**Background**

Tradespeople with pickups carry ladders, pipe and lumber longer than the bed. They need a ladder rack that stands on the bed rails, reaches forward over the cab and leaves the bed free. It is a middle-priced product, sold as a boxed kit, 5,000 a year. The maker is a steel tube and sheet fabricator that welds by hand in fixtures and has no casting or forging.

**Goals**

- Carry 363 kg spread evenly over its supports, and 1.5 times that without yielding.
- First and last supports at least 3.0 m apart, the foremost at least 1,350 mm ahead of the front legs.
- A support between them that moves 500 mm, for shorter goods.
- Stop goods sliding off sideways above the bed, and give a rope a tie point at each leg.
- Let the owner clear the rear opening for tall cargo, with hand tools.
- Stay put, fully loaded, at 0.75 g braking and 0.5 g cornering.

**Constraints**

- Beds measure 1,200 to 1,500 mm between the inner faces of their rails. The rails have flat tops 80 mm wide and at least 1,600 mm long.
- The spacing of the legs along the bed adjusts by 200 mm, to miss fittings.
- Rails are 2 to 30 mm thick with their liners, and a flange hangs up to 35 mm below the inner edge.
- Mounting needs no drilling. Owners who do want to drill use M12 bolts.
- The cab roof stands up to 550 mm above the bed rails. Keep 40 mm clear of it.
- No packed piece is longer than 2.0 m, and the whole rack weighs at most 75 kg.
- Two people assemble it with hand tools.
- It lives outdoors all year, in rain and road salt.

---

## What the load does to a rack that overhangs the cab

The brief asks for 363 kg (3,560 N). There are four supports: three crossbars and a hoop at the nose. Each takes 363 × 9.81 / 4 = 890 N, or 1,335 N at 1.5 times.

The crossbars are easy. A 48 × 1.6 tube has a section modulus of 2,618 mm³, so 1,335 × 1,312 / 8 / 2,618 gives 84 MPa.

The overhang is the hard case. With the front legs at their rearmost setting, the hoop's front tube is 1,750 mm ahead of them. Each side carries 668 N there, which is 1.17 kNm at the legs.

## Main choices

| Question | Chosen | Alternative | Why it loses |
|---|---|---|---|
| Side bar | 48 mm tube with a 25 mm rail 122 mm above it | Single tube | 48 × 1.6 alone reaches 446 MPa, over the 355 of S355. 60 × 2 passes at 228 MPa and weighs about the same as tube and rail, but still needs a side guard |
| Bed width | Legs swing about the side tubes | Telescoping crossbars | All three bars and the hoop would have to telescope |
| Leg spacing | Collars slide on the side tubes | Row of holes | Settings only in steps, which may land on a fitting |
| Packed length | Side bar spliced between the legs | One piece | The tube would be 2,955 mm long; the limit is 2,000 |
| Mounting | Hook bolts under the rail | Through bolts | They need drilling |

## Making rail and tube work as one beam

Struts join rail and tube. Over the cab the rail slopes down and lands on the tube, so it pulls while the tube pushes. The rail's pull returns to the rear tubes through the strut feet, so those tubes have 1.8 mm walls and the struts 2 mm.

At the splice the tubes butt and take the push. A spigot lines them up, but it needs 1.4 mm of play to go in. Alone, over the 102 mm before its lead-in, that play would let the two halves kink by about 0.8°. So two pressed plates also grip tube and rail, drawn together by two M16 bolts. A 2 mm lug under each rail end carries the rail's pull to a bolt. I estimate 4.6 kN, which is 4,600 / (16 × 2) = 144 MPa in bearing. When the plates' troughs first touch, 2 mm is left between webs and lugs; the bolts close it and spring the troughs tight.

The hoop is one tube bent at 188 mm radius, which avoids two corner joints. One M10 bolt a side passes through rail, hoop and spigot.

## Legs that fit many beds

The side tubes stay 1,312 mm apart. For a 1,500 mm bed each leg swings 12.3°; the slots in the corner plates allow 12.9°. Each foot turns back on its lower M18 bolt to lie flat, and the upper bolt locks it in a curved slot. Crush tubes through the posts take the bolts' clamp.

Each leg has two collars 102 mm apart. A gusset carries the second, so the pair resists braking. The front legs and front crossbar slide together, giving leg spacings of 1,490 to 1,728 mm. The centre crossbar slides between two struts on U-shaped saddles.

The rear crossbar fits over the tube tails with sleeves. Eight bolts release it: four at the corner plates, two at the end caps and two at the curled rail ends. It then moves back, up and out sideways.

## Holding on to the bed rail

A turned-down lip on each foot bears on the rail's inner face. Two M12 hooks per foot draw up 48 mm and press pads under the rail. A hook takes its load 51 mm from its shank, so in class 8.8 steel it starts to open near 2 kN. That is less than an ordinary M12 torque would give. The nut is therefore turned until its spring washer lies flat, then a quarter turn more, for an estimated 1.0 to 1.55 kN.

## Pieces and processes at 5,000 a year

| Pieces | Material | Process | What it asks of the shape |
|---|---|---|---|
| Side tubes, posts, struts, crossbars | S355 | Saw, drill or mill the copes | Stock sizes; cope tips cut back so no feather edge stays |
| Rails, hoop | S355 | Tube bending; rail ends pressed flat | Straight runs before flats, holes outside the bends |
| Spigots | S355 | Saw, turn the free end | Wall thick enough to turn |
| Splice plates | S355 | Progressive die | Folds without undercuts |
| Collars, saddles, tabs | S235 | Progressive die | Strip of constant width |
| Corner plates | S355 | Blanked, tumbled | Rounded corners, sound webs |
| Gussets, cheeks | S235 | Blanked, tumbled | Same |
| Foot plates | S235 | Blank, fold, drill the lip | Fold starts at the sole's edge, so no notch is needed |
| Hooks | 23MnB4 | Thread, bend, weld pad, harden | Generous bend radius |

Weldments get 80 µm of powder after welding, and hooks get zinc. Collars, saddles and foot forks have 1.5 mm of play for tube tolerance, weld pull and coating; bolts close it in all but the front saddles, which have no bolts. Closed tubes have 4 mm vents and drains.

## Bought parts

These are 37 hexagon bolts from M10 to M18, with nuts and washers, weld nuts for the tube tails, and two printed labels for the rear legs, which are still to be drawn. One M18 bolt is a spare, carried in the left front post.

## Order of assembly

1. Push the front side bars through the front crossbar's saddles, then slide on the front legs.
2. Slide each rear leg onto its side bar, swung inboard past the curl. Plug the rear bars into the front ones and fit the splice plates.
3. Bring the rear crossbar in sideways, down and forward, and bolt it.
4. Fit the hoop, then the centre crossbar.
5. Bolt on the feet and feed in the hooks.
6. Set length and width on the truck, then tighten the feet first.

## Check against the brief

| Target | Verdict |
|---|---|
| 363 kg, and 1.5 times without yield | To be tested. I estimate up to 265 MPa in the rails at 1.5 × 363 kg, and 317 in the struts if their joints are rigid, against 355 |
| Supports 3.0 m apart | Met: 3,294 mm |
| 1,350 mm ahead of the legs | Met: 1,512 mm at the foremost leg setting |
| Middle support moves 500 mm | Met: 559 mm |
| Side guard, tie points | Met: full-height rail from the tail to ahead of the front legs, a cleat on each post |
| Rear opening clears | Met: eight bolts |
| 0.75 g braking | Missed on rails about 30 mm thick, where the hooks may open; to be tested on thinner ones. (8 × 1,000 + 428 × 9.81) × 0.3 = 3,660 N, or 0.87 g at 363 kg, if friction is 0.3 |
| 0.5 g cornering | Missed on the same thick rails; to be tested on thinner ones. Estimate 0.55 g at 363 kg |
| Beds 1,200 to 1,500 mm | Met: 951 to 1,513 mm |
| Rail length 1,600 mm, 200 mm adjustment | Length met: feet span 1,555 mm at the shortest. Adjustment missed: the slide is 238 mm, but a 1,600 mm rail has room for only 45 mm of it; the full 200 mm needs 1,755 mm of rail. The splice and all ahead of it must therefore move 155 mm back, which leaves the overhang as it is |
| Rail tops 80 mm wide | Met: the foot needs 76 mm |
| Rails 2 to 30 mm, 35 mm flange | Reach met: 1 to 49 mm, behind a 40 mm flange. Strength missed on rails about 30 mm thick: the hook's thread bears 1,180 N there, and its nut's setting gives up to 1,550 N |
| No drilling, M12 option | Met: three 13.5 mm holes in each sole |
| 40 mm above the cab | Met unloaded: 57 mm under the hoop bolts on a 1,500 mm bed. Sag under load is to be tested |
| Packed piece 2.0 m | Met: 1,744 mm, the front side bar |
| 75 kg | Met: about 33 kg of long tube and 32 kg of everything else, 65 kg |
| Two people, hand tools | To be tested on a first build |
| Rain and salt | To be tested |
| No casting or forging | Met: none among the processes above |
| Middle price at 5,000 a year | Not shown: material, tooling and welding time have to be costed before release |

I trust the front rail and the splice least, and would load them first. Other trade-offs:

- Friction alone holds leg spacing and sway. Spring washers alone could let the corner bolts shake loose, so these have lock nuts. They are 80 mm long, because 75 mm would end 1.4 mm short of the nut's far side. The foot bolts have only spring washers against shaking loose, so lock nuts must take the washers' place there too. The two end-cap bolts have only spring washers against it as well, but their nuts are welded in: they need wedge-locking washers in place of both their spring and plain ones.
- On rails about 30 mm thick or more, the hook's thread takes most of the bending. It bears only 640 × 94 / 51 = 1,180 N, so the hook may open within its normal setting range. The hooks must therefore be M16, whose thread bears 640 × 244 / 51 = 3,060 N. Their nut setting has to be found by trial: at least 1,000 N a hook on rails of 2 to 30 mm, without bending the hook or the foot.
- On beds over about 1,820 mm long the front feet stand short of the corners.
- With the rear crossbar off, the rear legs lose their corner plates and with them much of their hold against sway, so it goes back on before the rack is loaded. Owners may load it regardless, so each rear leg is to carry a weatherproof label that forbids loading without the crossbar: printed polyester film under a clear laminate, stuck on the powder above the cleat.

## What the model still lacks

The M16 hooks, the foot bolts' lock nuts and the moved splice are not yet in the model that follows. With all three drawn, the right front foot is not surely held lengthwise, and the cause has still to be found. All three hold up release, and so do the rear legs' labels and the end-cap bolts' wedge-locking washers, which the model lacks as well.

design.py (build123d, millimetres) builds the pieces and their assembly, and ends with product, the parts list, where each made piece names the folder of its shop programs. Its other words: bodies: what moves as one, the first standing still; joins: how the copies of a body hold; joints: a tree, each at 0 in the pose drawn; stops: copies that meet at the end of a range; order: each copy with the way it comes from, and how far; show: about six seconds of the product at work; stands: false if it is held, hung or bolted down; mounted: what a wall, door or bench holds; carries: the load of its use; yearly: how many are made in a year; spec: the ratings, loads, sizes and flows of such a product.

FILE: design.py
"""Over-cab ladder rack for a pickup truck, rated 363 kg. +x points to the cab; the rear legs stand at x = 0."""
from collections import defaultdict
from math import acos, asin, atan2, cos, degrees, hypot, pi, radians, sin, tan

from build123d import *


# Stock and fits
TUBE_D, TUBE_WALL = 48, 1.6
RAIL_D, RAIL_WALL = 25, 1.5
REAR_WALL, STRUT_WALL = 1.8, 2  # the rail's pull returns to the rear side tubes through the struts' feet
BUSH_D, BUSH_WALL = 20, 3.5  # hook guides, cap bosses and curl spacers
PLATE, SHEET = 4, 3
TUBE_R, RAIL_R = TUBE_D / 2, RAIL_D / 2
CORNER_R = 2  # least corner of a stamped outline
PLAY = 1.5  # of collars, saddles and cheeks when slack, for tube tolerance, weld pull and coat; in use the bolts close it
SEAT = PLAY / 2  # they stand so far off centre: the tubes lie in the collars, the saddles on the tubes, the crush tubes against one cheek
VENT_D = 4  # lets air and water out of closed tubes
CLEAR = {10: 11, 12: 13.5, 16: 17.5, 18: 19}  # ISO 273 clearance holes

# Crush tubes, welded in where a bolt crosses a post: diameter, wall, length. Their ends stand proud of their 2 mm beads and take the clamp.
CORNER_CRUSH, FOOT_CRUSH = (25, 5, 53), (30, 5.5, 54)
CORNER_BORE, FOOT_BORE = (d + 0.3 for d, _, _ in (CORNER_CRUSH, FOOT_CRUSH))

# Side bars and hoop
WIDTH = 1312  # between the side tubes
FRONT_LEG_X, CENTRE_BAR_X, SPLICE_X, HOOP_X, NOSE_X, HOOP_R = 1708, 824, 1263, 2897, 3240, 188
REAR_STRUTS_X, FRONT_STRUT_X, RAIL_RISE = (293, 927), 1820, 122
TAIL_X = -58  # the side tube ends inside the sleeve, so that a leg can go on past the curl
RAIL_GAP = 3  # between the spliced rails, so that the side tubes under them always butt
CURL_X, CURL_DROP, CURL_END_X, CURL_BOLT_X = -104, 128, -32, -48
SPACER_L = 12  # stands the curl's flat off its tab, so that the tab passes the round rail when the rear crossbar is taken off
CURL_DRAIN_X, NOSE_DRAIN_X = -100, 2825  # the sloping rail drains from its lowest part into the side tube
REAR_DRAIN_X, FRONT_DRAIN_X = 200, 2790  # under the side tubes
KNEE_X, RAIL_BEND_R, RAIL_END_X, HOOP_BOLT_X = 1859, 300, 2962, 2945
LANDING_X, LANDING_Z = 2800, TUBE_R + RAIL_R  # the sloping rail levels out on top of the side tube
CURL_FLAT, NOSE_FLAT, FLAT_RUN = 30, 36, 1.2 * RAIL_D
FLAT_W = pi * (RAIL_D - RAIL_WALL) / 2 + RAIL_WALL
SPLICE_SPIGOT_D, HOOP_SPIGOT_D = 44, 44.45  # stock tubes that slide into the side tubes with about 0.4 of play and so lie nearly on centre
SPIGOT_WALL, SPIGOT_IN, SPIGOT_OUT = 3, 60, 110
NECK_D, LEAD_D, LEAD_L = 43.4, 41, 8  # a spigot's free end and its lead-in: 1.4 of play in the mating bore, and 0.7 for the hoop's wall under the rail
DISC_D, DISC_HOLE = 44, 12.5  # the hole takes the collar of a DIN 929 weld nut M10
DISC_X = TAIL_X + 3  # sunk, so that its bead lies inside the tube
PLUG_D, PLUGS_IN = 10, (20, 45)  # holes above and below for a spigot's plug welds, which leave the tube's end free to butt
STRUT_TIP, COPE_TIP = 6, 17  # the tips of a cope end so far from the other tube's axis
SPLICE_L, SPLICE_PITCH, SPLICE_BOLT_Z, SPLICE_WRAP = 200, 100, 73, 166
LUG_L, LUG_H, LUG_T = 90, 70, 2  # hangs from each spliced rail end and takes the rail's pull to a splice bolt; collars slide under it
SPLICE_DRAW = 2  # left between the webs and the lugs when the troughs touch: the bolts close it and so spring the troughs onto the tubes

# Collars, saddles and crossbars
BAND_W, BAND_R = 50, TUBE_R + PLAY / 2 + PLATE  # width, outside radius
EAR_GAP, EAR_REACH, EAR_BOLT_Y, COLLAR_PITCH = 19, 60, 44, 102
SADDLE_LEG = 50
FRONT_SADDLE_LEG = 27  # the inner leg, which the crossbar is welded to
SADDLE_BOLT_Z = -30.5  # low enough to pass under the side tube
NOTCH_L, NOTCH_Z, NOTCH_R = 20, -20, 7  # under a crossbar's end: clears the saddle's nut and drains the tube
CORNER_FACE = CORNER_CRUSH[2] / 2  # from a leg's axis to its corner plate
BAR_OFFSET = CORNER_FACE + PLATE + TUBE_R  # and to its crossbar
SLEEVE_D, SLEEVE_L = 57, 54
CAP_X = -BAR_OFFSET - SLEEVE_L / 2 - SHEET
BOSS_L = DISC_X - CAP_X - SHEET  # cap and boss are welded to the sleeve, and their bolt clamps them on the nut disc
CORNER_OUT, CORNER_IN, CORNER_STEP, CORNER_TOP, CORNER_SEAT, CORNER_BOTTOM = -50, 160, 84, 8, -30, -107  # the bottom edge passes over the curl's flat
CORNER_OUTLINE = [(CORNER_OUT, CORNER_SEAT, 12), (CORNER_OUT, CORNER_BOTTOM, 8), (CORNER_IN, CORNER_BOTTOM, 80),
                  (CORNER_IN, CORNER_TOP, CORNER_R), (CORNER_STEP, CORNER_TOP, CORNER_R), (CORNER_STEP, CORNER_SEAT, 12)]
CORNER_HOLES = [(70, -71, 48), (114, -33, 26)]  # y, z, diameter
CORNER_BOLTS_Z, CORNER_SLOT_L, CORNER_SLOT_W = (-52, -89), 70, 15
SLOT_RISE = (CORNER_SLOT_W - CLEAR[12]) / 2  # the bolts climb as a leg swings
TAB_BASE, TAB_L, TAB_W = 16, 26, 2 * (CURL_DROP + CORNER_BOTTOM)  # holds the curl to the corner plate instead of the leg, which is then free to swing
TAB_HOLE = -CURL_BOLT_X - CORNER_FACE

# Feet
FOOT_L, FOOT_W, HEEL_X = 445, 72, -(FOOT_CRUSH[2] + PLAY) / 2 - PLATE
FOOT_HOLES_X = (70, 221, 372)  # for M12 bolts through 17/32 in holes in the bed rail; the first leaves room for a socket past the M18 bolts
LIP_X, LIP_H, LIP_HOLES_X = 49, 34, (93, 244, 395)
LIP_HOLE_Z = -18  # clear of the fold
FOLD_Y, LIP_L = FOOT_W / 2, HEEL_X + FOOT_L - LIP_X  # the fold starts at the heel's edge and needs no notch there
LIP_Y = FOLD_Y + 2 * PLATE
CHEEK_H, PIVOT_Z, LOCK_R, LOCK_SLOT_W, LOCK_SLOT_ANGLE = 100, 31, 61, 20, 24
HOOKS_X, HOOK_Y = (186, 352), LIP_Y + BUSH_D / 2
HOOK_D, HOOK_R, HOOK_TOP = 12, 25.5, 22
HOOK_DROP, HOOK_TIP = 78, 21  # the tip rises behind the flange of an open bed rail, up to its sheet
HOOK_THREAD, HOOK_DRAW = 72, 48  # for bed rails 1 to 49 thick, with a flange up to 40 deep
PAD_L, PAD_W = 52, 22

# Legs
LEG_H, POST_GAP = 660, 5  # from the side tube's axis to the foot plate; under the post
DECK_Z = LEG_H + HOOK_DROP + HOOK_R + HOOK_D / 2
SPARE_Z = -484  # a third foot bolt, in the left front post only, taken as a spare
FOOT_BOLTS_Z = (PIVOT_Z - LEG_H, PIVOT_Z + LOCK_R - LEG_H)
POST_HOLES = [*[(z, CORNER_BORE) for z in CORNER_BOLTS_Z], *[(z, FOOT_BORE) for z in FOOT_BOLTS_Z]]
SPARE_POST_HOLES = [*POST_HOLES, (SPARE_Z, FOOT_BORE)]
GUSSET_REACH, GUSSET_THROAT = COLLAR_PITCH + BAND_W / 2, COLLAR_PITCH - BAND_W / 2
GUSSET_KNEE, GUSSET_ROOT, GUSSET_BOTTOM = -91, -124, -186
GUSSET_OUTLINE = [(TUBE_R, GUSSET_ROOT, CORNER_R), (TUBE_R, GUSSET_BOTTOM, CORNER_R), (GUSSET_REACH, GUSSET_BOTTOM, 95),
                  (GUSSET_REACH, SEAT - BAND_R, CORNER_R), (GUSSET_THROAT, SEAT - BAND_R, CORNER_R), (GUSSET_THROAT, GUSSET_KNEE, 100)]
GUSSET_HOLES = [(78, -122, 47), (97, -79, 20)]  # x, z, diameter
WINDOW_AT, WINDOW_L, WINDOW_H = (48, -157), 20, 14
CLEAT_D, CLEAT_Z, CLEAT_ARM, CLEAT_ANGLE, CLEAT_R = 10, -408, 54, 14, 20

# Bought fasteners. Torques in Nm: collars and saddles 15, hoop 25, curls and caps 40, corners 80, splices and feet 100.
# A hook's nut is turned until its spring washer lies flat, and then a quarter turn more.
PITCH = {10: 1.5, 12: 1.75, 18: 2.5}  # ISO 261 coarse
HEADS = {10: (16, 6.4), 12: (18, 7.5), 16: (24, 10), 18: (27, 11.5)}  # ISO 4017: across flats, height
NUTS = {"Lock nut M10": (10, 16, 8.4, 11.4), "Lock nut M12": (12, 18, 10.8, 14.4), "Lock nut M16": (16, 24, 14.8, 19.6),
        "Nut M18": (18, 27, 15.8, 15.8), "Weld nut M10": (10, 17, 8, 8)}  # thread, across flats, height of the hexagon, depth of the bore
WASHERS = {"Washer M10": (10.5, 20, 2), "Washer M12": (13, 24, 2.5), "Washer M16": (17, 30, 3), "Washer M18": (19, 34, 3),
           "Wide washer M12": (13, 32, 2.5), "Wide washer M18": (19, 55, 3), "Spring washer M10": (10.2, 18.1, 2.2),
           "Spring washer M12": (12.2, 21.1, 2.5), "Spring washer M18": (18.2, 29.4, 3.5)}  # bore, outside, thickness

# Ends of the sawn tubes
REAR_TUBE = (TAIL_X, SPLICE_X), REAR_WALL, REAR_STRUTS_X, REAR_DRAIN_X  # ends, wall, vents, drain
FRONT_TUBE = (SPLICE_X, HOOP_X), TUBE_WALL, (FRONT_STRUT_X, NOSE_DRAIN_X), FRONT_DRAIN_X
BAR_ENDS, POST_ENDS = (COPE_TIP - WIDTH / 2, WIDTH / 2 - COPE_TIP), (POST_GAP - LEG_H, SEAT - COPE_TIP)
STRUT_ENDS = (TUBE_R - STRUT_TIP, RAIL_RISE - STRUT_TIP)

# Centre lines of the bent pieces: a length, or (radius, angle), to the left if positive
REAR_RAIL_X, FRONT_RAIL_X = SPLICE_X - RAIL_GAP / 2, SPLICE_X + RAIL_GAP / 2
REAR_RAIL_LINE = [REAR_RAIL_X - CURL_X, ((RAIL_RISE + CURL_DROP) / 2, 180), CURL_END_X - CURL_X]
SLOPE = atan2(RAIL_RISE - LANDING_Z, LANDING_X - KNEE_X)
KNEE = RAIL_BEND_R * tan(SLOPE / 2)
FRONT_RAIL_LINE = [KNEE_X - KNEE - FRONT_RAIL_X, (RAIL_BEND_R, -degrees(SLOPE)), (LANDING_X - KNEE_X) / cos(SLOPE) - 2 * KNEE,
                   (RAIL_BEND_R, degrees(SLOPE)), RAIL_END_X - LANDING_X - KNEE]
CURL_DRAIN, NOSE_DRAIN, HOOP_DRAIN = (CURL_DRAIN_X, 0, -CURL_DROP - RAIL_R), (NOSE_DRAIN_X, 0, TUBE_R), (NOSE_X, 0, -TUBE_R)
HOOP_START, HOOP_ARM = (HOOP_X, -WIDTH / 2), NOSE_X - HOOP_R - HOOP_X
HOOP_LINE = [HOOP_ARM, (HOOP_R, 90), WIDTH - 2 * HOOP_R, (HOOP_R, 90), HOOP_ARM]
LEAN = radians(CLEAT_ANGLE)
CLEAT_START = (-CLEAT_R * (1 - cos(LEAN)) - CLEAT_ARM * sin(LEAN), CLEAT_R * sin(LEAN) + CLEAT_ARM * cos(LEAN))
CLEAT_HEADING, CLEAT_LINE = (sin(LEAN), -cos(LEAN)), [CLEAT_ARM, (CLEAT_R, -2 * CLEAT_ANGLE), CLEAT_ARM]
HOOK_LINE = [HOOK_TOP + HOOK_DROP, (HOOK_R, -180), HOOK_TIP]
BAND_MID, FOLD_R = BAND_R - PLATE / 2, 1.5 * PLATE
EAR_ANGLE = degrees(acos((EAR_GAP / 2 + PLATE / 2 + FOLD_R) / (BAND_MID + FOLD_R)))
EAR = EAR_REACH - (BAND_MID + FOLD_R) * sin(radians(EAR_ANGLE))
COLLAR_LINE = [EAR, (FOLD_R, -EAR_ANGLE), (BAND_MID, 180 + 2 * EAR_ANGLE), (FOLD_R, -EAR_ANGLE), EAR]
CENTRE_SADDLE_LINE = [SADDLE_LEG, (BAND_MID, 90), (BAND_MID, 90), SADDLE_LEG]
FRONT_SADDLE_LINE = [FRONT_SADDLE_LEG, (BAND_MID, 180)]
TAB_Y, TAB_LINE = RAIL_WALL + SPACER_L + PLATE / 2 + FOLD_R + TAB_BASE, [TAB_BASE, (FOLD_R, -90), TAB_L]
LIP_LINE = [(FOLD_R, -90), LIP_H - 2 * PLATE]
WEB_Y, WEB_R = (LUG_T + SPLICE_DRAW + SHEET) / 2, 2.5 * SHEET  # the wide folds leave room for the lugs' beads
LOWER_R, UPPER_R = TUBE_R + SHEET / 2, RAIL_R + SHEET / 2  # the splice plate's two troughs
LOWER_FOLD, UPPER_FOLD = (degrees(acos((WEB_Y + WEB_R) / (r + WEB_R))) for r in (LOWER_R, UPPER_R))
WEB_FROM, WEB_TO = (LOWER_R + WEB_R) * sin(radians(LOWER_FOLD)), RAIL_RISE - (UPPER_R + WEB_R) * sin(radians(UPPER_FOLD))
SPLICE_LINE = [(LOWER_R, 90 - LOWER_FOLD - SPLICE_WRAP), (WEB_R, LOWER_FOLD), WEB_TO - WEB_FROM, (WEB_R, UPPER_FOLD), (UPPER_R, 90 - UPPER_FOLD - SPLICE_WRAP)]

# Ranges of adjustment
SWING = degrees(acos(1 + (SLOT_RISE + (CORNER_SLOT_W - 12) / 2) / CORNER_BOLTS_Z[1]))  # the lower M12 bolt meets its slot's edge; for beds up to 1513 between the rails
TILT = degrees(asin(PIVOT_Z / hypot(PIVOT_Z - POST_GAP, TUBE_R)) - atan2(PIVOT_Z - POST_GAP, TUBE_R))  # the post meets the foot plate
# The splice and the strut leave the legs 1490 to 1728 apart: on a bed over 1820 long, the front feet stand short of its corners.
LENGTH_RANGE = [SPLICE_X + SPLICE_L / 2 + GUSSET_REACH - FRONT_LEG_X, FRONT_STRUT_X - RAIL_R - BAND_W / 2 - BAR_OFFSET - FRONT_LEG_X]
CENTRE_BAR_RANGE = [x + way * (RAIL_R + BAND_W / 2) - CENTRE_BAR_X for x, way in zip(REAR_STRUTS_X, (1, -1))]


# Shapes that several pieces start from
def centre_line(start, heading, moves, plane=Plane.XY):
    with BuildLine(mode=Mode.PRIVATE) as line:
        for move in moves:
            edge = JernArc(start, heading, *move) if isinstance(move, tuple) else Line(start, Vector(start) + Vector(heading) * move)
            start, heading = edge @ 1, edge % 1
    return plane * line.wire()


def outline(corners, holes):
    """A face from corners (x, y, radius) and round holes (x, y, diameter)."""
    with BuildSketch(mode=Mode.PRIVATE) as face:
        Polygon(*[corner[:2] for corner in corners], align=None)
        for x, y, radius in corners:
            fillet(face.vertices().sort_by_distance((x, y))[0], radius)
        for x, y, d in holes:
            with Locations((x, y)):
                Circle(d / 2, mode=Mode.SUBTRACT)
    return face.sketch


def straight(d, wall, start, end, plane=Plane.YZ):
    with BuildPart(mode=Mode.PRIVATE) as tube:
        with BuildSketch(plane.offset(start)):
            Circle(d / 2)
            Circle(d / 2 - wall, mode=Mode.SUBTRACT)
        extrude(amount=end - start)
    return tube.part


def crush_tube(d, wall, length):
    return straight(d, wall, -length / 2, length / 2)


def bent(path, d, wall=None):
    with BuildPart(mode=Mode.PRIVATE) as tube:
        with BuildSketch(Plane(path @ 0, z_dir=path % 0)):
            Circle(d / 2)
            if wall:
                Circle(d / 2 - wall, mode=Mode.SUBTRACT)
        sweep(path=path)
    return tube.part


def band(start, heading, moves, thickness=PLATE, width=BAND_W):
    """A strip whose width lies along x, bent to a centre line in y and z."""
    with BuildPart(mode=Mode.PRIVATE) as strip:
        path = centre_line(start, heading, moves, Plane.YZ)
        with BuildSketch(Plane(path @ 0, x_dir=(1, 0, 0), z_dir=path % 0)):
            Rectangle(width, thickness)
        sweep(path=path)
    return strip.part


def rail(start_x, heading, moves, flat_l, wide, shift):
    """A bent rail whose end is pressed shut: the flat lies along wide, shifted off the tube's axis."""
    with BuildPart(mode=Mode.PRIVATE) as tube:
        path = centre_line((start_x, RAIL_RISE), (heading, 0), [*moves[:-1], moves[-1] - flat_l - FLAT_RUN], Plane.XZ)
        mouth = Plane(path @ 1, x_dir=wide, z_dir=path % 1)
        shut = Plane(mouth.from_local_coords((0, shift, FLAT_RUN)), x_dir=wide, z_dir=path % 1)
        with BuildSketch(mouth):
            Circle(RAIL_R)
        with BuildSketch(shut) as flat:
            SlotOverall(FLAT_W, 2 * RAIL_WALL)
        loft()
        with BuildSketch(mouth):
            Circle(RAIL_R - RAIL_WALL)
        with BuildSketch(shut):
            Ellipse(0.4 * FLAT_W, 0.1)
        loft(mode=Mode.SUBTRACT)
        extrude(flat.sketch, flat_l)
        add(bent(path, RAIL_D, RAIL_WALL))
    return tube.part


# Side bars and hoop: the origin lies on the side tube's axis, above the rear leg; the hoop's lies midway between the two side tubes
def side_tube(ends, wall, vents_x, drain_x):
    with BuildPart(mode=Mode.PRIVATE) as tube:
        add(straight(TUBE_D, wall, *ends))
        with Locations(*[(x, 0, TUBE_R) for x in vents_x], (drain_x, 0, -TUBE_R)):
            Hole(VENT_D / 2, 2 * wall)
        with Locations(*[(ends[1] - inset, 0, 0) for inset in PLUGS_IN]):
            Hole(PLUG_D / 2)
    return tube.part


def make_rear_tube():
    return side_tube(*REAR_TUBE)


def make_front_tube():
    return side_tube(*FRONT_TUBE)


def make_rear_rail():
    with BuildPart() as tube:
        add(rail(REAR_RAIL_X, -1, REAR_RAIL_LINE, CURL_FLAT, (0, 0, 1), 0))
        with Locations(Plane.XZ), Locations((CURL_BOLT_X, -CURL_DROP)):
            Hole(CLEAR[10] / 2, RAIL_D)
        with Locations(CURL_DRAIN):
            Hole(VENT_D / 2, 2 * RAIL_WALL)
    return tube.part


def make_front_rail():
    with BuildPart() as tube:
        add(rail(FRONT_RAIL_X, 1, FRONT_RAIL_LINE, NOSE_FLAT, (0, 1, 0), RAIL_WALL - RAIL_R))
        with Locations((HOOP_BOLT_X, 0, LANDING_Z)):
            Hole(CLEAR[10] / 2, RAIL_D)
        with Locations(NOSE_DRAIN):
            Hole(VENT_D / 2, 2 * RAIL_WALL)
    return tube.part


def make_strut():
    with BuildPart() as strut:
        add(straight(RAIL_D, STRUT_WALL, *STRUT_ENDS, Plane.XY))
        with BuildSketch(Plane.YZ):
            Circle(TUBE_R)
            with Locations((0, RAIL_RISE)):
                Circle(RAIL_R)
        extrude(amount=RAIL_D, both=True, mode=Mode.SUBTRACT)
    return strut.part


def make_splice_lug():
    with BuildPart() as lug:
        with BuildSketch(Plane.XZ):
            with Locations((0, RAIL_RISE - RAIL_R)):
                RectangleRounded(LUG_L, LUG_H, CORNER_R, align=(Align.CENTER, Align.MAX))
            with Locations((0, SPLICE_BOLT_Z)):
                Circle(CLEAR[16] / 2, mode=Mode.SUBTRACT)
        extrude(amount=LUG_T / 2, both=True)
    return lug.part


def necked_tube(d):
    with BuildPart(mode=Mode.PRIVATE) as spigot:
        with BuildSketch():
            bore = d / 2 - SPIGOT_WALL
            Polygon((-SPIGOT_IN, bore), (SPIGOT_OUT, bore), (SPIGOT_OUT, LEAD_D / 2), (SPIGOT_OUT - LEAD_L, NECK_D / 2),
                    (0, NECK_D / 2), (-LEAD_L, d / 2), (-SPIGOT_IN, d / 2), align=None)
        revolve(axis=Axis.X)
    return spigot.part


def make_splice_spigot():
    return necked_tube(SPLICE_SPIGOT_D)


def make_hoop_spigot():
    """The hoop's bolt is a cross pin with a lock nut; it also pinches the hoop's thin wall onto this thick one."""
    with BuildPart() as spigot:
        add(necked_tube(HOOP_SPIGOT_D))
        with Locations((HOOP_BOLT_X - HOOP_X, 0, 0)):
            Hole(CLEAR[10] / 2)
    return spigot.part


def make_nut_disc():  # closes the side tube's tail and carries the weld nut for the end cap
    with BuildPart() as disc:
        with BuildSketch(Plane.YZ):
            Circle(DISC_D / 2)
            Circle(DISC_HOLE / 2, mode=Mode.SUBTRACT)
        extrude(amount=PLATE)
    return disc.part


def make_hoop():
    with BuildPart() as hoop:
        add(bent(centre_line(HOOP_START, (1, 0), HOOP_LINE), TUBE_D, TUBE_WALL))
        with Locations((HOOP_BOLT_X, 0, 0)), GridLocations(0, WIDTH, 1, 2):
            Hole(CLEAR[10] / 2)
        with Locations(HOOP_DRAIN):
            Hole(VENT_D / 2, 2 * TUBE_WALL)
    return hoop.part


def make_splice_plate():
    wrap = radians(SPLICE_WRAP)
    with BuildPart() as plate:
        add(band((-LOWER_R * sin(wrap), LOWER_R * cos(wrap)), (cos(wrap), sin(wrap)), SPLICE_LINE, SHEET, SPLICE_L))
        with Locations(Plane.XZ), Locations((0, SPLICE_BOLT_Z)), GridLocations(SPLICE_PITCH, 0, 2, 1):
            Hole(CLEAR[16] / 2)
    return plate.part

# Crossbars and their ends: +y is inboard
def make_crossbar():
    """Coped to the round back and the straight leg of a saddle."""
    with BuildPart() as bar:
        add(straight(TUBE_D, TUBE_WALL, *BAR_ENDS, Plane.XZ))
        with BuildSketch(Plane.YZ), GridLocations(WIDTH, 0, 2, 1):
            Circle(BAND_R)
            Rectangle(2 * BAND_R, TUBE_R, align=(Align.CENTER, Align.MAX))
            with Locations((0, NOTCH_Z)):
                RectangleRounded(2 * (BAND_R + NOTCH_L), TUBE_R, NOTCH_R, align=(Align.CENTER, Align.MAX))
        extrude(amount=TUBE_D, both=True, mode=Mode.SUBTRACT)
    return bar.part

def make_rear_crossbar():
    with BuildPart() as bar:
        add(straight(TUBE_D, TUBE_WALL, *BAR_ENDS, Plane.XZ))
        with BuildSketch(Plane.YZ), GridLocations(WIDTH, 0, 2, 1):
            Circle(SLEEVE_D / 2)
        extrude(amount=TUBE_D, both=True, mode=Mode.SUBTRACT)
        with Locations((0, 0, -TUBE_R)):
            Hole(VENT_D / 2, 2 * TUBE_WALL)
    return bar.part


def make_sleeve():
    with BuildPart() as sleeve:
        add(straight(SLEEVE_D, PLATE, -SLEEVE_L / 2, SLEEVE_L / 2))
        with Locations((0, 0, -SLEEVE_D / 2)):
            Hole(VENT_D / 2, 2 * PLATE)
    return sleeve.part


def make_end_cap():
    with BuildPart() as cap:
        with BuildSketch(Plane.YZ):
            Circle(SLEEVE_D / 2)
            Circle(CLEAR[10] / 2, mode=Mode.SUBTRACT)
        extrude(amount=SHEET)
    return cap.part


def make_cap_boss():
    return straight(BUSH_D, BUSH_WALL, 0, BOSS_L)


def make_curl_spacer():
    return straight(BUSH_D, BUSH_WALL, 0, SPACER_L, Plane.XY)


def make_front_saddle():
    return band((BAND_MID, -FRONT_SADDLE_LEG), (0, 1), FRONT_SADDLE_LINE)


def make_centre_saddle():
    with BuildPart() as saddle:
        add(band((BAND_MID, -SADDLE_LEG), (0, 1), CENTRE_SADDLE_LINE))
        with Locations(Plane.XZ), Locations((0, SADDLE_BOLT_Z)):
            Hole(CLEAR[12] / 2)
    return saddle.part


def make_corner_plate():
    with BuildPart() as plate:
        with BuildSketch(Plane.YZ):
            add(outline(CORNER_OUTLINE, CORNER_HOLES))
            with Locations(*[(0, z + SLOT_RISE) for z in CORNER_BOLTS_Z]):
                SlotOverall(CORNER_SLOT_L, CORNER_SLOT_W, mode=Mode.SUBTRACT)
        extrude(amount=PLATE / 2, both=True)
    return plate.part


def make_tab():
    """An angle whose base continues the corner plate downward; its leg, along z here, points to the rear."""
    with BuildPart() as tab:
        add(band((TAB_Y, PLATE / 2), (-1, 0), TAB_LINE, PLATE, TAB_W))
        with Locations(Plane.XZ), Locations((0, TAB_HOLE)):
            Hole(CLEAR[10] / 2)
    return tab.part


# Legs: the origin lies on the side tube's axis
def make_post(holes=POST_HOLES):
    with BuildPart() as post:
        add(straight(TUBE_D, TUBE_WALL, *POST_ENDS, Plane.XY))
        with BuildSketch(Plane.YZ):
            for z, d in [(SEAT, 2 * BAND_R), *holes]:
                with Locations((0, z)):
                    Circle(d / 2)
        extrude(amount=TUBE_D, both=True, mode=Mode.SUBTRACT)
    return post.part


def make_left_front_post():
    return make_post(SPARE_POST_HOLES)


def make_corner_crush_tube():
    return crush_tube(*CORNER_CRUSH)


def make_foot_crush_tube():
    return crush_tube(*FOOT_CRUSH)


def make_collar():
    with BuildPart() as collar:
        add(band((EAR_REACH, (EAR_GAP + PLATE) / 2), (-1, 0), COLLAR_LINE))
        with Locations((0, EAR_BOLT_Y, 0)):
            Hole(CLEAR[12] / 2)
    return collar.part


def make_gusset():
    with BuildPart() as gusset:
        with BuildSketch(Plane.XZ):
            add(outline(GUSSET_OUTLINE, GUSSET_HOLES))
            with Locations(WINDOW_AT):
                RectangleRounded(WINDOW_L, WINDOW_H, CORNER_R, mode=Mode.SUBTRACT)
        extrude(amount=PLATE / 2, both=True)
    return gusset.part


def make_cleat():
    return bent(centre_line(CLEAT_START, CLEAT_HEADING, CLEAT_LINE, Plane.YZ), CLEAT_D)


# Feet: the origin lies on top of the plate, under the post
def foot_sole():
    with BuildSketch(mode=Mode.PRIVATE) as sole:
        with Locations((HEEL_X, -FOOT_W / 2)):
            Rectangle(FOOT_L, FOOT_W, align=Align.MIN)
        with Locations(*[(x, 0) for x in FOOT_HOLES_X]):
            Circle(CLEAR[12] / 2, mode=Mode.SUBTRACT)
    return sole.sketch


def make_right_foot_plate():
    """For the right rear and the left front leg: the lip is at +y."""
    with BuildPart() as plate:
        extrude(foot_sole(), PLATE, dir=(0, 0, -1))
        with Locations((LIP_X + LIP_L / 2, 0, 0)):
            add(band((FOLD_Y, -PLATE / 2), (1, 0), LIP_LINE, PLATE, LIP_L))
        with Locations(Plane.XZ.offset(-LIP_Y)), Locations(*[(x, LIP_HOLE_Z) for x in LIP_HOLES_X]):
            Hole(CLEAR[12] / 2, 2 * PLATE)
    return plate.part


def make_left_foot_plate():
    return mirror(make_right_foot_plate(), Plane.XZ)


def make_cheek():
    with BuildPart() as cheek:
        with BuildSketch(Plane.YZ):
            Rectangle(FOOT_W, CHEEK_H, align=(Align.CENTER, Align.MIN))
            with Locations((0, CHEEK_H)):
                Circle(FOOT_W / 2)
            with BuildSketch(mode=Mode.PRIVATE) as slot:
                Circle(LOCK_R + LOCK_SLOT_W / 2)
                Circle(LOCK_R - LOCK_SLOT_W / 2, mode=Mode.SUBTRACT)
                spread = CHEEK_H * tan(radians(LOCK_SLOT_ANGLE))
                Polygon((0, 0), (spread, CHEEK_H), (-spread, CHEEK_H), align=None, mode=Mode.INTERSECT)
                fillet(slot.vertices(), CORNER_R)
            with Locations((0, PIVOT_Z)):
                Circle(CLEAR[18] / 2, mode=Mode.SUBTRACT)
                add(slot.sketch, mode=Mode.SUBTRACT)
        extrude(amount=PLATE / 2, both=True)
    return cheek.part


def make_hook_guide():
    return straight(BUSH_D, BUSH_WALL, -LIP_H, 0, Plane.XY)


def make_hook():
    return bent(centre_line((HOOK_Y, HOOK_TOP), (0, -1), HOOK_LINE, Plane.YZ), HOOK_D)


def make_hook_pad():
    with BuildPart() as pad:
        with BuildSketch():
            SlotOverall(PAD_L, PAD_W)
        extrude(amount=PLATE)
    return pad.part


# Bought fasteners
def hexagon(across_flats, height):
    with BuildPart(mode=Mode.PRIVATE) as prism:
        Cylinder(across_flats / 2 / cos(pi / 6), height, align=(Align.CENTER, Align.CENTER, Align.MIN))
        chamfer(prism.edges().filter_by(GeomType.CIRCLE), 0.07 * across_flats)
        with BuildSketch():
            RegularPolygon(across_flats / 2, 6, major_radius=False)
        extrude(amount=height, mode=Mode.INTERSECT)
    return prism.part


def make_bolt(d, length):
    with BuildPart() as bolt:
        add(hexagon(*HEADS[d]))
        Cylinder(d / 2, length, align=(Align.CENTER, Align.CENTER, Align.MAX))
        chamfer(bolt.edges().sort_by(Axis.Z)[0], 0.6)
    return bolt.part


def make_nut(name):
    d, across_flats, height, depth = NUTS[name]
    with BuildPart() as nut:
        add(hexagon(across_flats, height))
        if name.startswith("Lock"):  # the rim round the nylon ring
            with Locations((0, 0, height)):
                Cone(0.47 * across_flats, 0.4 * across_flats, depth - height, align=(Align.CENTER, Align.CENTER, Align.MIN))
        Hole(d / 2, depth)
    return nut.part


def make_washer(name):
    bore, outside, thickness = WASHERS[name]
    with BuildPart() as washer:
        add(straight(outside, (outside - bore) / 2, 0, thickness, Plane.XY))
        if name.startswith("Spring"):
            with Locations(Location((outside / 2, 0, thickness / 2), (30, 0, 0))):  # the slanting split
                Box(outside / 2, 0.6, 4 * thickness, mode=Mode.SUBTRACT)
    return washer.part


# Where the copies lie, what holds them, and the steps that put them together.
# out: the way along y that is outboard; toe: the way along x that a leg's gusset and foot point.
X, Y, Z = Vector(1, 0, 0), Vector(0, 1, 0), Vector(0, 0, 1)
SIDES = {"right": -1, "left": 1}
places, bodies, joins, joints, stops = defaultdict(list), defaultdict(list, frame=[]), [], [], []


def copy(piece, at, body="frame", turned=False):
    """Notes a copy at a point or place, turned by half about z if asked, and gives its name."""
    places[piece].append(Location(at) * Rot(0, 0, 180 * turned))
    bodies[body].append(last(piece))
    return last(piece)


def last(piece):
    return f"{piece}-{len(places[piece])}"


def nearest(piece, point):
    distances = [(place.position - point).length for place in places[piece]]
    return f"{piece}-{distances.index(min(distances)) + 1}"


def axis_at(x, out):
    return Vector(x, out * WIDTH / 2, DECK_Z)


def put(names, way=None, travel=20):
    return {"put": names if isinstance(names, list) else [names]} | ({"from": way, "travel": travel} if way else {})


def built(group, steps, way=None, travel=20, **route):
    """Steps that are done aside, and the step that brings the group in."""
    return [{"group": group, "steps": steps}, put(f"@{group}", way, travel) | route]


def weld(*pairs):
    joins.extend([a, b, "weld"] for a, b in pairs)  # MIG, plugs dressed flush; the weld nut and the cap boss are resistance welded; beads aren't drawn


def joint(name, kind, on, at, axis, span, **more):
    """Moves the body of the same name."""
    # Legs, feet and crossbars move only while their bolts are slack; these bolts have no joints of their own
    joints.append({"name": name, "type": kind, "on": on, "moves": name, "at": at, "axis": axis, "range": span, **more})


def stop(name, values, *between):
    stops.extend({"joint": name, "at": value, "between": between} for value in values)


def seated(part, seats, way, lift, body):
    return [copy(part, Plane(seat + way * lift, x_dir=Z if way.X else X, z_dir=way).location, body) for seat in seats]


def stack(parts, seats, way, proud, body, side=None):
    """Washers and a nut, one on the other on each seat: over a thread that stands proud by so much, or held there from the side before their bolt comes."""
    steps, height = [], 0
    for part in parts:
        names = seated(part, seats, way, height, body)
        steps.append(put(names, side, 30) if side else put(names, way, proud - height + 1))
        height += WASHERS[part][2] if part in WASHERS else 0
    return steps


def bolted(d, length, seats, way, grip, under_head, far_side, body="frame"):
    """Bolts whose heads lie toward way, through work that is grip thick."""
    lift = sum(WASHERS[part][2] for part in under_head)
    return [*stack(under_head, seats, way, 10, body), put(seated(f"Bolt M{d}x{length}", seats, way, lift, body), way, length + 2),
            *stack(far_side, [seat - way * grip for seat in seats], -way, length - lift - grip, body)]


def side_bar(end, at, struts_x, spigot, spigot_x):
    tube, top = copy(f"{end} tube", at), copy(f"{end} rail", at)
    struts, spigot = [copy("Strut", at + X * x) for x in struts_x], copy(spigot, at + X * spigot_x)
    lug = copy("Splice lug", at + X * (SPLICE_X + (1 if end == "Front" else -1) * SPLICE_PITCH / 2))
    weld((spigot, tube), (lug, top), *[(strut, piece) for strut in struts for piece in (tube, top)])
    return [put(tube), put(spigot, X, SPIGOT_IN + 5), put(struts, Z), put(top, Z), put(lug, Y, TUBE_D)]


def crossbar(tube, end, x, body, toe=None):
    sag = Z * (0 if end == "Sleeve" else SEAT)
    steps = [put(bar := copy(tube, axis_at(x, 0) - sag, body))]
    for out in SIDES.values():
        steps.append(put(copy(end, axis_at(x, out) - sag, body, out > 0), Y * out))
        weld((last(end), bar))
        if toe:
            steps.append(put(copy("Corner plate", axis_at(x + toe * (TUBE_R + PLATE / 2), out), body, out > 0), X * toe))
            weld((last("Corner plate"), bar))
        if tube == "Rear crossbar":
            steps.append(put(copy("Tab", Plane(axis_at(-CORNER_FACE, out) - Z * CURL_DROP, x_dir=Z * -out, z_dir=-X).location), -Z))
            cap, boss = copy("End cap", axis_at(CAP_X, out)), copy("Cap boss", axis_at(CAP_X + SHEET, out))
            steps += built(f"end cap {out}", [put(cap), put(boss, X)], way=-X, travel=BOSS_L + 5)
            weld((last("Tab"), last("Corner plate")), (boss, cap), (cap, last(end)))
    return steps


def leg(name, at, toe, out, on):
    """The steps that weld a leg, and those that bolt it to its corner plate and close its collars on the side tube."""
    body, spare = f"{name} leg", name == "left front"
    post = copy("Left front post" if spare else "Post", at, body)
    crush = [*[copy("Foot crush tube", at + Z * z, body) for z in (*FOOT_BOLTS_Z, *[SPARE_Z] * spare)],
             *[copy("Corner crush tube", at + Z * z, body) for z in CORNER_BOLTS_Z]]
    collars = [copy("Collar", at + Vector(toe * x, 0, SEAT), body, out > 0) for x in (0, COLLAR_PITCH)]
    gusset = copy("Gusset", at, body, toe < 0)
    cleat = copy("Cleat", at + Vector(0, out * (TUBE_R + CLEAT_D / 2), CLEAT_Z), body, out > 0)
    weld(*[(piece, post) for piece in (*crush, collars[0], gusset, cleat)], (collars[1], gusset))
    ears = [at + Vector(toe * x, -out * EAR_BOLT_Y, SEAT + EAR_GAP / 2 + PLATE) for x in (0, COLLAR_PITCH)]
    nuts, heads = ([at + Vector(toe * x, 0, z) for z in CORNER_BOLTS_Z] for x in (CORNER_FACE, -CORNER_FACE - PLATE))
    bolts = [*stack(["Wide washer M12", "Lock nut M12"], nuts, X * toe, 0, body, side=Y * out),
             *bolted(12, 80, heads, -X * toe, 0, ["Wide washer M12"], [], body),
             *bolted(12, 50, ears, Z, EAR_GAP + 2 * PLATE, ["Washer M12"], ["Lock nut M12"], body)]
    plate = nearest("Corner plate", at)
    # The leg turns and slides on the side tube; the upper corner bolt and both collars hold it as well
    joint(body, "hinge", on, at, X * out, [-SWING, SWING], holds_by=[crush[-1], plate])
    stop(body, [-SWING, SWING], last("Bolt M12x80"), plate)
    return [put(post), put(crush, X, TUBE_D + 5), put(collars[0], Z), put(gusset, X * toe), put(collars[1], Z), put(cleat, Y * out)], bolts


def rear_side(side, out):
    """The steps that slide a leg onto the tube's tail, swung inboard to miss the curl, and plug the bar into the front half; and those that bolt the rear crossbar to it."""
    at, body = axis_at(0, out), f"{side} rear leg"
    bar = side_bar("Rear", at, REAR_STRUTS_X, "Splice spigot", SPLICE_X)
    disc, (nut,) = copy("Nut disc", at + X * DISC_X), seated("Weld nut M10", [at + X * DISC_X], X, PLATE, "frame")
    bar[1:1] = built(f"{side} tail nut", [put(disc), put(nut, X)], way=-X)
    weld((nut, disc), (disc, last("Rear tube")))
    weldment, bolts = leg(f"{side} rear", at, 1, out, "frame")
    swung_on = built(body, weldment, turn={"at": at, "axis": X, "angle": -45 * out}, path=[X * (TAIL_X - GUSSET_REACH - 0.5), Y * -out * 200])
    curl = at + Vector(CURL_BOLT_X, out * RAIL_WALL, -CURL_DROP)
    bolts += [*bolted(10, 50, [at + X * CAP_X], -X, 0, ["Washer M10", "Spring washer M10"], []),
              *stack(["Curl spacer"], [curl - Y * out * 2 * RAIL_WALL], Y * -out, 0, "frame", side=-Z),
              *bolted(10, 35, [curl], Y * out, 2 * RAIL_WALL + SPACER_L + PLATE, [], ["Washer M10", "Lock nut M10"])]
    return built(f"{side} rear side", built(f"{side} rear side bar", bar) + swung_on, way=-X, travel=SPIGOT_OUT + 10), bolts


def front_side(side, out):
    """The side bar is pushed through the crossbar's saddle, and the leg slides on behind it."""
    bar = side_bar("Front", axis_at(0, out), [FRONT_STRUT_X], "Hoop spigot", HOOP_X)
    weld((last("Front rail"), last("Front tube")))
    weldment, bolts = leg(f"{side} front", axis_at(FRONT_LEG_X, out), -1, out, "front bar")
    travel = FRONT_LEG_X + BAR_OFFSET + BAND_W - SPLICE_X
    return [*built(f"{side} front side bar", bar, way=X, travel=travel), *built(f"{side} front leg", weldment, way=-X, travel=travel), *bolts]


def splice(out):
    """Two bolts draw the plates' troughs onto the ends of both tubes and both rails, and then their webs onto the lugs."""
    at = axis_at(SPLICE_X, out)
    plates = {copy("Splice plate", at, turned=way > 0): Y * way for way in (out, -out)}
    seats = [at + Vector(way * SPLICE_PITCH / 2, out * (WEB_Y + SHEET / 2), SPLICE_BOLT_Z) for way in (-1, 1)]
    return [*[put(plate, way, 40) for plate, way in plates.items()],
            *bolted(16, 40, seats, Y * out, 2 * WEB_Y + SHEET, ["Washer M16"], ["Washer M16", "Lock nut M16"])]


def saddle_bolt(out):
    at = axis_at(CENTRE_BAR_X, out) + Z * (SADDLE_BOLT_Z - SEAT)
    return [*stack(["Lock nut M12"], [at - Y * out * BAND_R], -Y * out, 0, "centre bar", side=-Z),
            *bolted(12, 75, [at + Y * out * BAND_R], Y * out, 0, ["Washer M12"], [], "centre bar")]


def hook_bolt(name, at, out, on):
    """Turning the nut draws the hook up through its guide, until the pad presses under the bed rail. The washers stay on the guide."""
    top, nut, washers = at - Y * out * HOOK_Y, f"{name} nut", ["Washer M12", "Spring washer M12"]
    hook, pad = copy("Hook", at, name, out > 0), copy("Hook pad", top + Vector(0, out * 2 * HOOK_R, HOOK_TIP - HOOK_DROP), name)
    weld((pad, hook))
    lift = sum(WASHERS[part][2] for part in washers)
    steps = [*built(name, [put(hook), put(pad, Z)], way=-Z, travel=HOOK_TOP + LIP_H + 5), *stack(washers, [top], Z, HOOK_TOP, on),
             *stack(["Lock nut M12"], [top + Z * lift], Z, HOOK_TOP - lift, nut)]
    # The hook also swivels in its guide, and the nut can be run right off
    joint(name, "slide", on, top, Z, [0, HOOK_DRAW], holds_by=[last("Lock nut M12"), hook])
    stop(name, [HOOK_DRAW], hook, nearest("Hook guide", top))
    joint(nut, "screw", name, top, -Z, [0, 360 * HOOK_DRAW / PITCH[HOOK_D]], pitch=PITCH[HOOK_D], after={name: HOOK_DRAW})
    return steps


def foot(name, at, toe, out):
    """The foot turns on its lower bolt; the upper one runs in the curved slots and locks it between two wide washers."""
    body, post, top, at = f"{name} foot", f"{name} leg", at, at - Vector(toe * SEAT, 0, LEG_H)
    plate = copy("Right foot plate" if toe * out < 0 else "Left foot plate", at, body, toe < 0)
    cheeks = [copy("Cheek", at + X * way * (HEEL_X + PLATE / 2), body) for way in (toe, -toe)]
    guides = [copy("Hook guide", at + Vector(toe * x, -out * HOOK_Y, 0), body) for x in HOOKS_X]
    weld(*[(piece, plate) for piece in cheeks + guides])
    steps = built(body, [put(plate), put(cheeks[0], Z), put(cheeks[1], Z), put(guides, -Y * out)], way=-Z, travel=CHEEK_H + FOOT_W / 2)
    bolts = [(at + Z * PIVOT_Z, "Washer M18", -HEEL_X, body), (at + Z * (PIVOT_Z + LOCK_R), "Wide washer M18", -HEEL_X, post)]
    if name == "left front":
        bolts.append((top + Z * SPARE_Z, "Washer M18", FOOT_CRUSH[2] / 2, post))
    for middle, washer, half, owner in bolts:
        steps += bolted(18, 90, [middle - X * toe * half], -X * toe, 2 * half, [washer], [washer, "Spring washer M18", "Nut M18"], owner)
    # Both bolts also press the cheeks on the crush tubes
    joint(body, "hinge", post, at + Z * PIVOT_Z, X * -out, [-TILT, TILT], holds_by=[last("Wide washer M18"), cheeks[1]])
    stop(body, [-TILT, TILT], nearest("Left front post" if name == "left front" else "Post", at), plate)
    for n, x in enumerate(HOOKS_X, 1):
        steps += hook_bolt(f"{name} hook {n}", at + X * toe * x, out, body)
    return steps

# All four front collars hold the front bar, and both saddles the centre bar; the stops are the same on both sides
joint("front bar", "slide", "frame", axis_at(FRONT_LEG_X, -1), X, LENGTH_RANGE, holds_by=["Collar-5", "Front tube-1"])
stop("front bar", LENGTH_RANGE[:1], "Collar-6", "Splice plate-1")
stop("front bar", LENGTH_RANGE[1:], "Front saddle-1", "Strut-5")

joint("centre bar", "slide", "frame", axis_at(CENTRE_BAR_X, -1), X, CENTRE_BAR_RANGE, holds_by=["Centre saddle-1", "Rear tube-1"])
stop("centre bar", CENTRE_BAR_RANGE[:1], "Centre saddle-1", "Strut-1")
stop("centre bar", CENTRE_BAR_RANGE[1:], "Centre saddle-1", "Strut-2")
rear_bar = crossbar("Rear crossbar", "Sleeve", -BAR_OFFSET, "frame", 1)
(right_rear, right_bolts), (left_rear, left_bolts) = rear_side("right", -1), rear_side("left", 1)
order = [
    *built("front crossbar", crossbar("Crossbar", "Front saddle", FRONT_LEG_X + BAR_OFFSET, "front bar", -1)),
    *front_side("right", -1), *front_side("left", 1), *right_rear, *splice(-1), *left_rear, *splice(1),
    # The rear crossbar comes in sideways through the curls, down, and forward onto the tails.
    *built("rear crossbar", rear_bar, path=[X * (TAIL_X + CORNER_FACE - 2), Z * (TAB_W + 3), -Y * (WIDTH + 200)]), *right_bolts, *left_bolts,
    put(copy("Hoop", Z * DECK_Z), X, SPIGOT_OUT + 10),
    *bolted(10, 70, [axis_at(HOOP_BOLT_X, out) + Z * (TUBE_R + 2 * RAIL_WALL) for out in SIDES.values()], Z, TUBE_D + 2 * RAIL_WALL,
            [], ["Washer M10", "Lock nut M10"]),
    *built("centre crossbar", crossbar("Crossbar", "Centre saddle", CENTRE_BAR_X, "centre bar"), path=[Z * (SADDLE_LEG + TUBE_R + 3), -Y * (WIDTH + 100)]),
    *saddle_bolt(-1), *saddle_bolt(1),
    *[step for end, x, toe in (("rear", 0, 1), ("front", FRONT_LEG_X, -1)) for side, out in SIDES.items() for step in foot(f"{side} {end}", axis_at(x, out), toe, out)],
]


def copies(name, piece):
    return [place * piece for place in places[name]]


if __name__ == "__main__":
    assembly = Compound(children=[
        *copies("Rear tube", make_rear_tube()),  # Rear tube
        *copies("Front tube", make_front_tube()),  # Front tube
        *copies("Rear rail", make_rear_rail()),  # Rear rail
        *copies("Front rail", make_front_rail()),  # Front rail
        *copies("Strut", make_strut()),  # Strut
        *copies("Splice lug", make_splice_lug()),  # Splice lug
        *copies("Splice spigot", make_splice_spigot()),  # Splice spigot
        *copies("Hoop spigot", make_hoop_spigot()),  # Hoop spigot
        *copies("Nut disc", make_nut_disc()),  # Nut disc
        *copies("Hoop", make_hoop()),  # Hoop
        *copies("Splice plate", make_splice_plate()),  # Splice plate
        *copies("Crossbar", make_crossbar()),  # Crossbar
        *copies("Rear crossbar", make_rear_crossbar()),  # Rear crossbar
        *copies("Sleeve", make_sleeve()),  # Sleeve
        *copies("End cap", make_end_cap()),  # End cap
        *copies("Cap boss", make_cap_boss()),  # Cap boss
        *copies("Curl spacer", make_curl_spacer()),  # Curl spacer
        *copies("Front saddle", make_front_saddle()),  # Front saddle
        *copies("Centre saddle", make_centre_saddle()),  # Centre saddle
        *copies("Corner plate", make_corner_plate()),  # Corner plate
        *copies("Post", make_post()),  # Post
        *copies("Left front post", make_left_front_post()),  # Left front post
        *copies("Corner crush tube", make_corner_crush_tube()),  # Corner crush tube
        *copies("Foot crush tube", make_foot_crush_tube()),  # Foot crush tube
        *copies("Collar", make_collar()),  # Collar
        *copies("Gusset", make_gusset()),  # Gusset
        *copies("Tab", make_tab()),  # Tab
        *copies("Cleat", make_cleat()),  # Cleat
        *copies("Right foot plate", make_right_foot_plate()),  # Right foot plate
        *copies("Left foot plate", make_left_foot_plate()),  # Left foot plate
        *copies("Cheek", make_cheek()),  # Cheek
        *copies("Hook guide", make_hook_guide()),  # Hook guide
        *copies("Hook", make_hook()),  # Hook
        *copies("Hook pad", make_hook_pad()),  # Hook pad
        *copies("Bolt M10x35", make_bolt(10, 35)),  # Bolt M10x35
        *copies("Bolt M10x50", make_bolt(10, 50)),  # Bolt M10x50
        *copies("Bolt M10x70", make_bolt(10, 70)),  # Bolt M10x70
        *copies("Bolt M12x50", make_bolt(12, 50)),  # Bolt M12x50
        *copies("Bolt M12x75", make_bolt(12, 75)),  # Bolt M12x75
        *copies("Bolt M12x80", make_bolt(12, 80)),  # Bolt M12x80
        *copies("Bolt M16x40", make_bolt(16, 40)),  # Bolt M16x40
        *copies("Bolt M18x90", make_bolt(18, 90)),  # Bolt M18x90
        *copies("Nut M18", make_nut("Nut M18")),  # Nut M18
        *copies("Lock nut M10", make_nut("Lock nut M10")),  # Lock nut M10
        *copies("Lock nut M12", make_nut("Lock nut M12")),  # Lock nut M12
        *copies("Lock nut M16", make_nut("Lock nut M16")),  # Lock nut M16
        *copies("Weld nut M10", make_nut("Weld nut M10")),  # Weld nut M10
        *copies("Washer M10", make_washer("Washer M10")),  # Washer M10
        *copies("Washer M12", make_washer("Washer M12")),  # Washer M12
        *copies("Washer M16", make_washer("Washer M16")),  # Washer M16
        *copies("Washer M18", make_washer("Washer M18")),  # Washer M18
        *copies("Wide washer M12", make_washer("Wide washer M12")),  # Wide washer M12
        *copies("Wide washer M18", make_washer("Wide washer M18")),  # Wide washer M18
        *copies("Spring washer M10", make_washer("Spring washer M10")),  # Spring washer M10
        *copies("Spring washer M12", make_washer("Spring washer M12")),  # Spring washer M12
        *copies("Spring washer M18", make_washer("Spring washer M18")),  # Spring washer M18
    ])


PAINT = "#484c51 paint"  # graphite black powder coat
STANDARDS = {"Bolt": "ISO4017", "Lock nut": "ISO10511", "Washer": "ISO7089"}
WASHER_STANDARDS = {"Washer": "DIN 125", "Wide washer": "NF E 25-514", "Spring washer": "DIN 127 B"}
IN_S355 = ("Rear tube", "Front tube", "Rear rail", "Front rail", "Strut", "Splice spigot", "Hoop spigot", "Hoop", "Crossbar", "Rear crossbar",
           "Post", "Left front post", "Corner crush tube", "Foot crush tube", "Cleat", "Corner plate", "Splice plate")
MATERIALS = {name: "structural steel S355" for name in IN_S355} | {"Hook": "bolt steel 23MnB4"}  # the hook is tempered to class 8.8


def thread(d, length, y=0, z=0):
    """A nut's runs up, a bolt's down."""
    return {"threads": [{"male": length < 0, "d": d, "pitch": PITCH[d], "from": [0, y, z], "to": [0, y, z + length]}]}


def described(name):
    """What is bought."""
    kind, _, size = name.rpartition(" ")
    zinc = {"material": "zinc steel", "finish": "zinc steel"}
    special = {"Bolt M18x90": {"bought": "hexagon bolt M18 x 90, DIN 933, class 8.8", **zinc, **thread(18, -90)},
               "Nut M18": {"bought": "hexagon nut M18, class 8", **zinc, **thread(18, NUTS["Nut M18"][3])},
               "Weld nut M10": {"bought": "hexagon weld nut M10, DIN 929", "material": "mild steel S235", "finish": PAINT, **thread(10, NUTS["Weld nut M10"][3])}}
    if name in special:
        return special[name]
    if kind in STANDARDS and size.startswith(("M10", "M12", "M16")):
        return {"bought": f"{STANDARDS[kind]} {size}"}
    if name in WASHERS:
        return {"bought": "{} {}, {}, {} x {} x {}".format(kind.lower(), size, WASHER_STANDARDS[kind], *WASHERS[name]), **zinc}
    return {"folder": name.lower().replace(" ", "_"), "material": MATERIALS.get(name, "mild steel S235"),
            "finish": "zinc steel" if name in ("Hook", "Hook pad") else PAINT} | (thread(HOOK_D, -HOOK_THREAD, HOOK_Y, HOOK_TOP) if name == "Hook" else {})


product = {
    "name": "Over-cab pickup ladder rack",
    "yearly": 5000,
    "pieces": {name: described(name) for name in places},
    "bodies": bodies,
    "joins": joins,
    "joints": joints,
    "stops": stops,
    "order": order,
    "show": [
        {"move": {j["name"]: 8 for j in joints if j["type"] == "hinge"}, "seconds": 1.5},
        {"move": {"front bar": -200}, "seconds": 1.5},
        {"move": {"centre bar": -400}, "seconds": 1.5},
        {"move": {j["name"]: 0.8 * j["range"][1] for j in joints if "hook" in j["name"]}, "seconds": 1.5}],
    "carries": [{"on": ["Rear crossbar-1", "Crossbar-1", "Crossbar-2", "Hoop-1"], "newtons": 3560}],
    "stands": False,
    # The truck's bed rails are clamped between these plates and the hooks' pads
    "mounted": ["Right foot plate-1", "Right foot plate-2", "Left foot plate-1", "Left foot plate-2"],
    "spec": {"size": [3505, None, None], "grams": 65000},  # width and height change as the legs are set
}
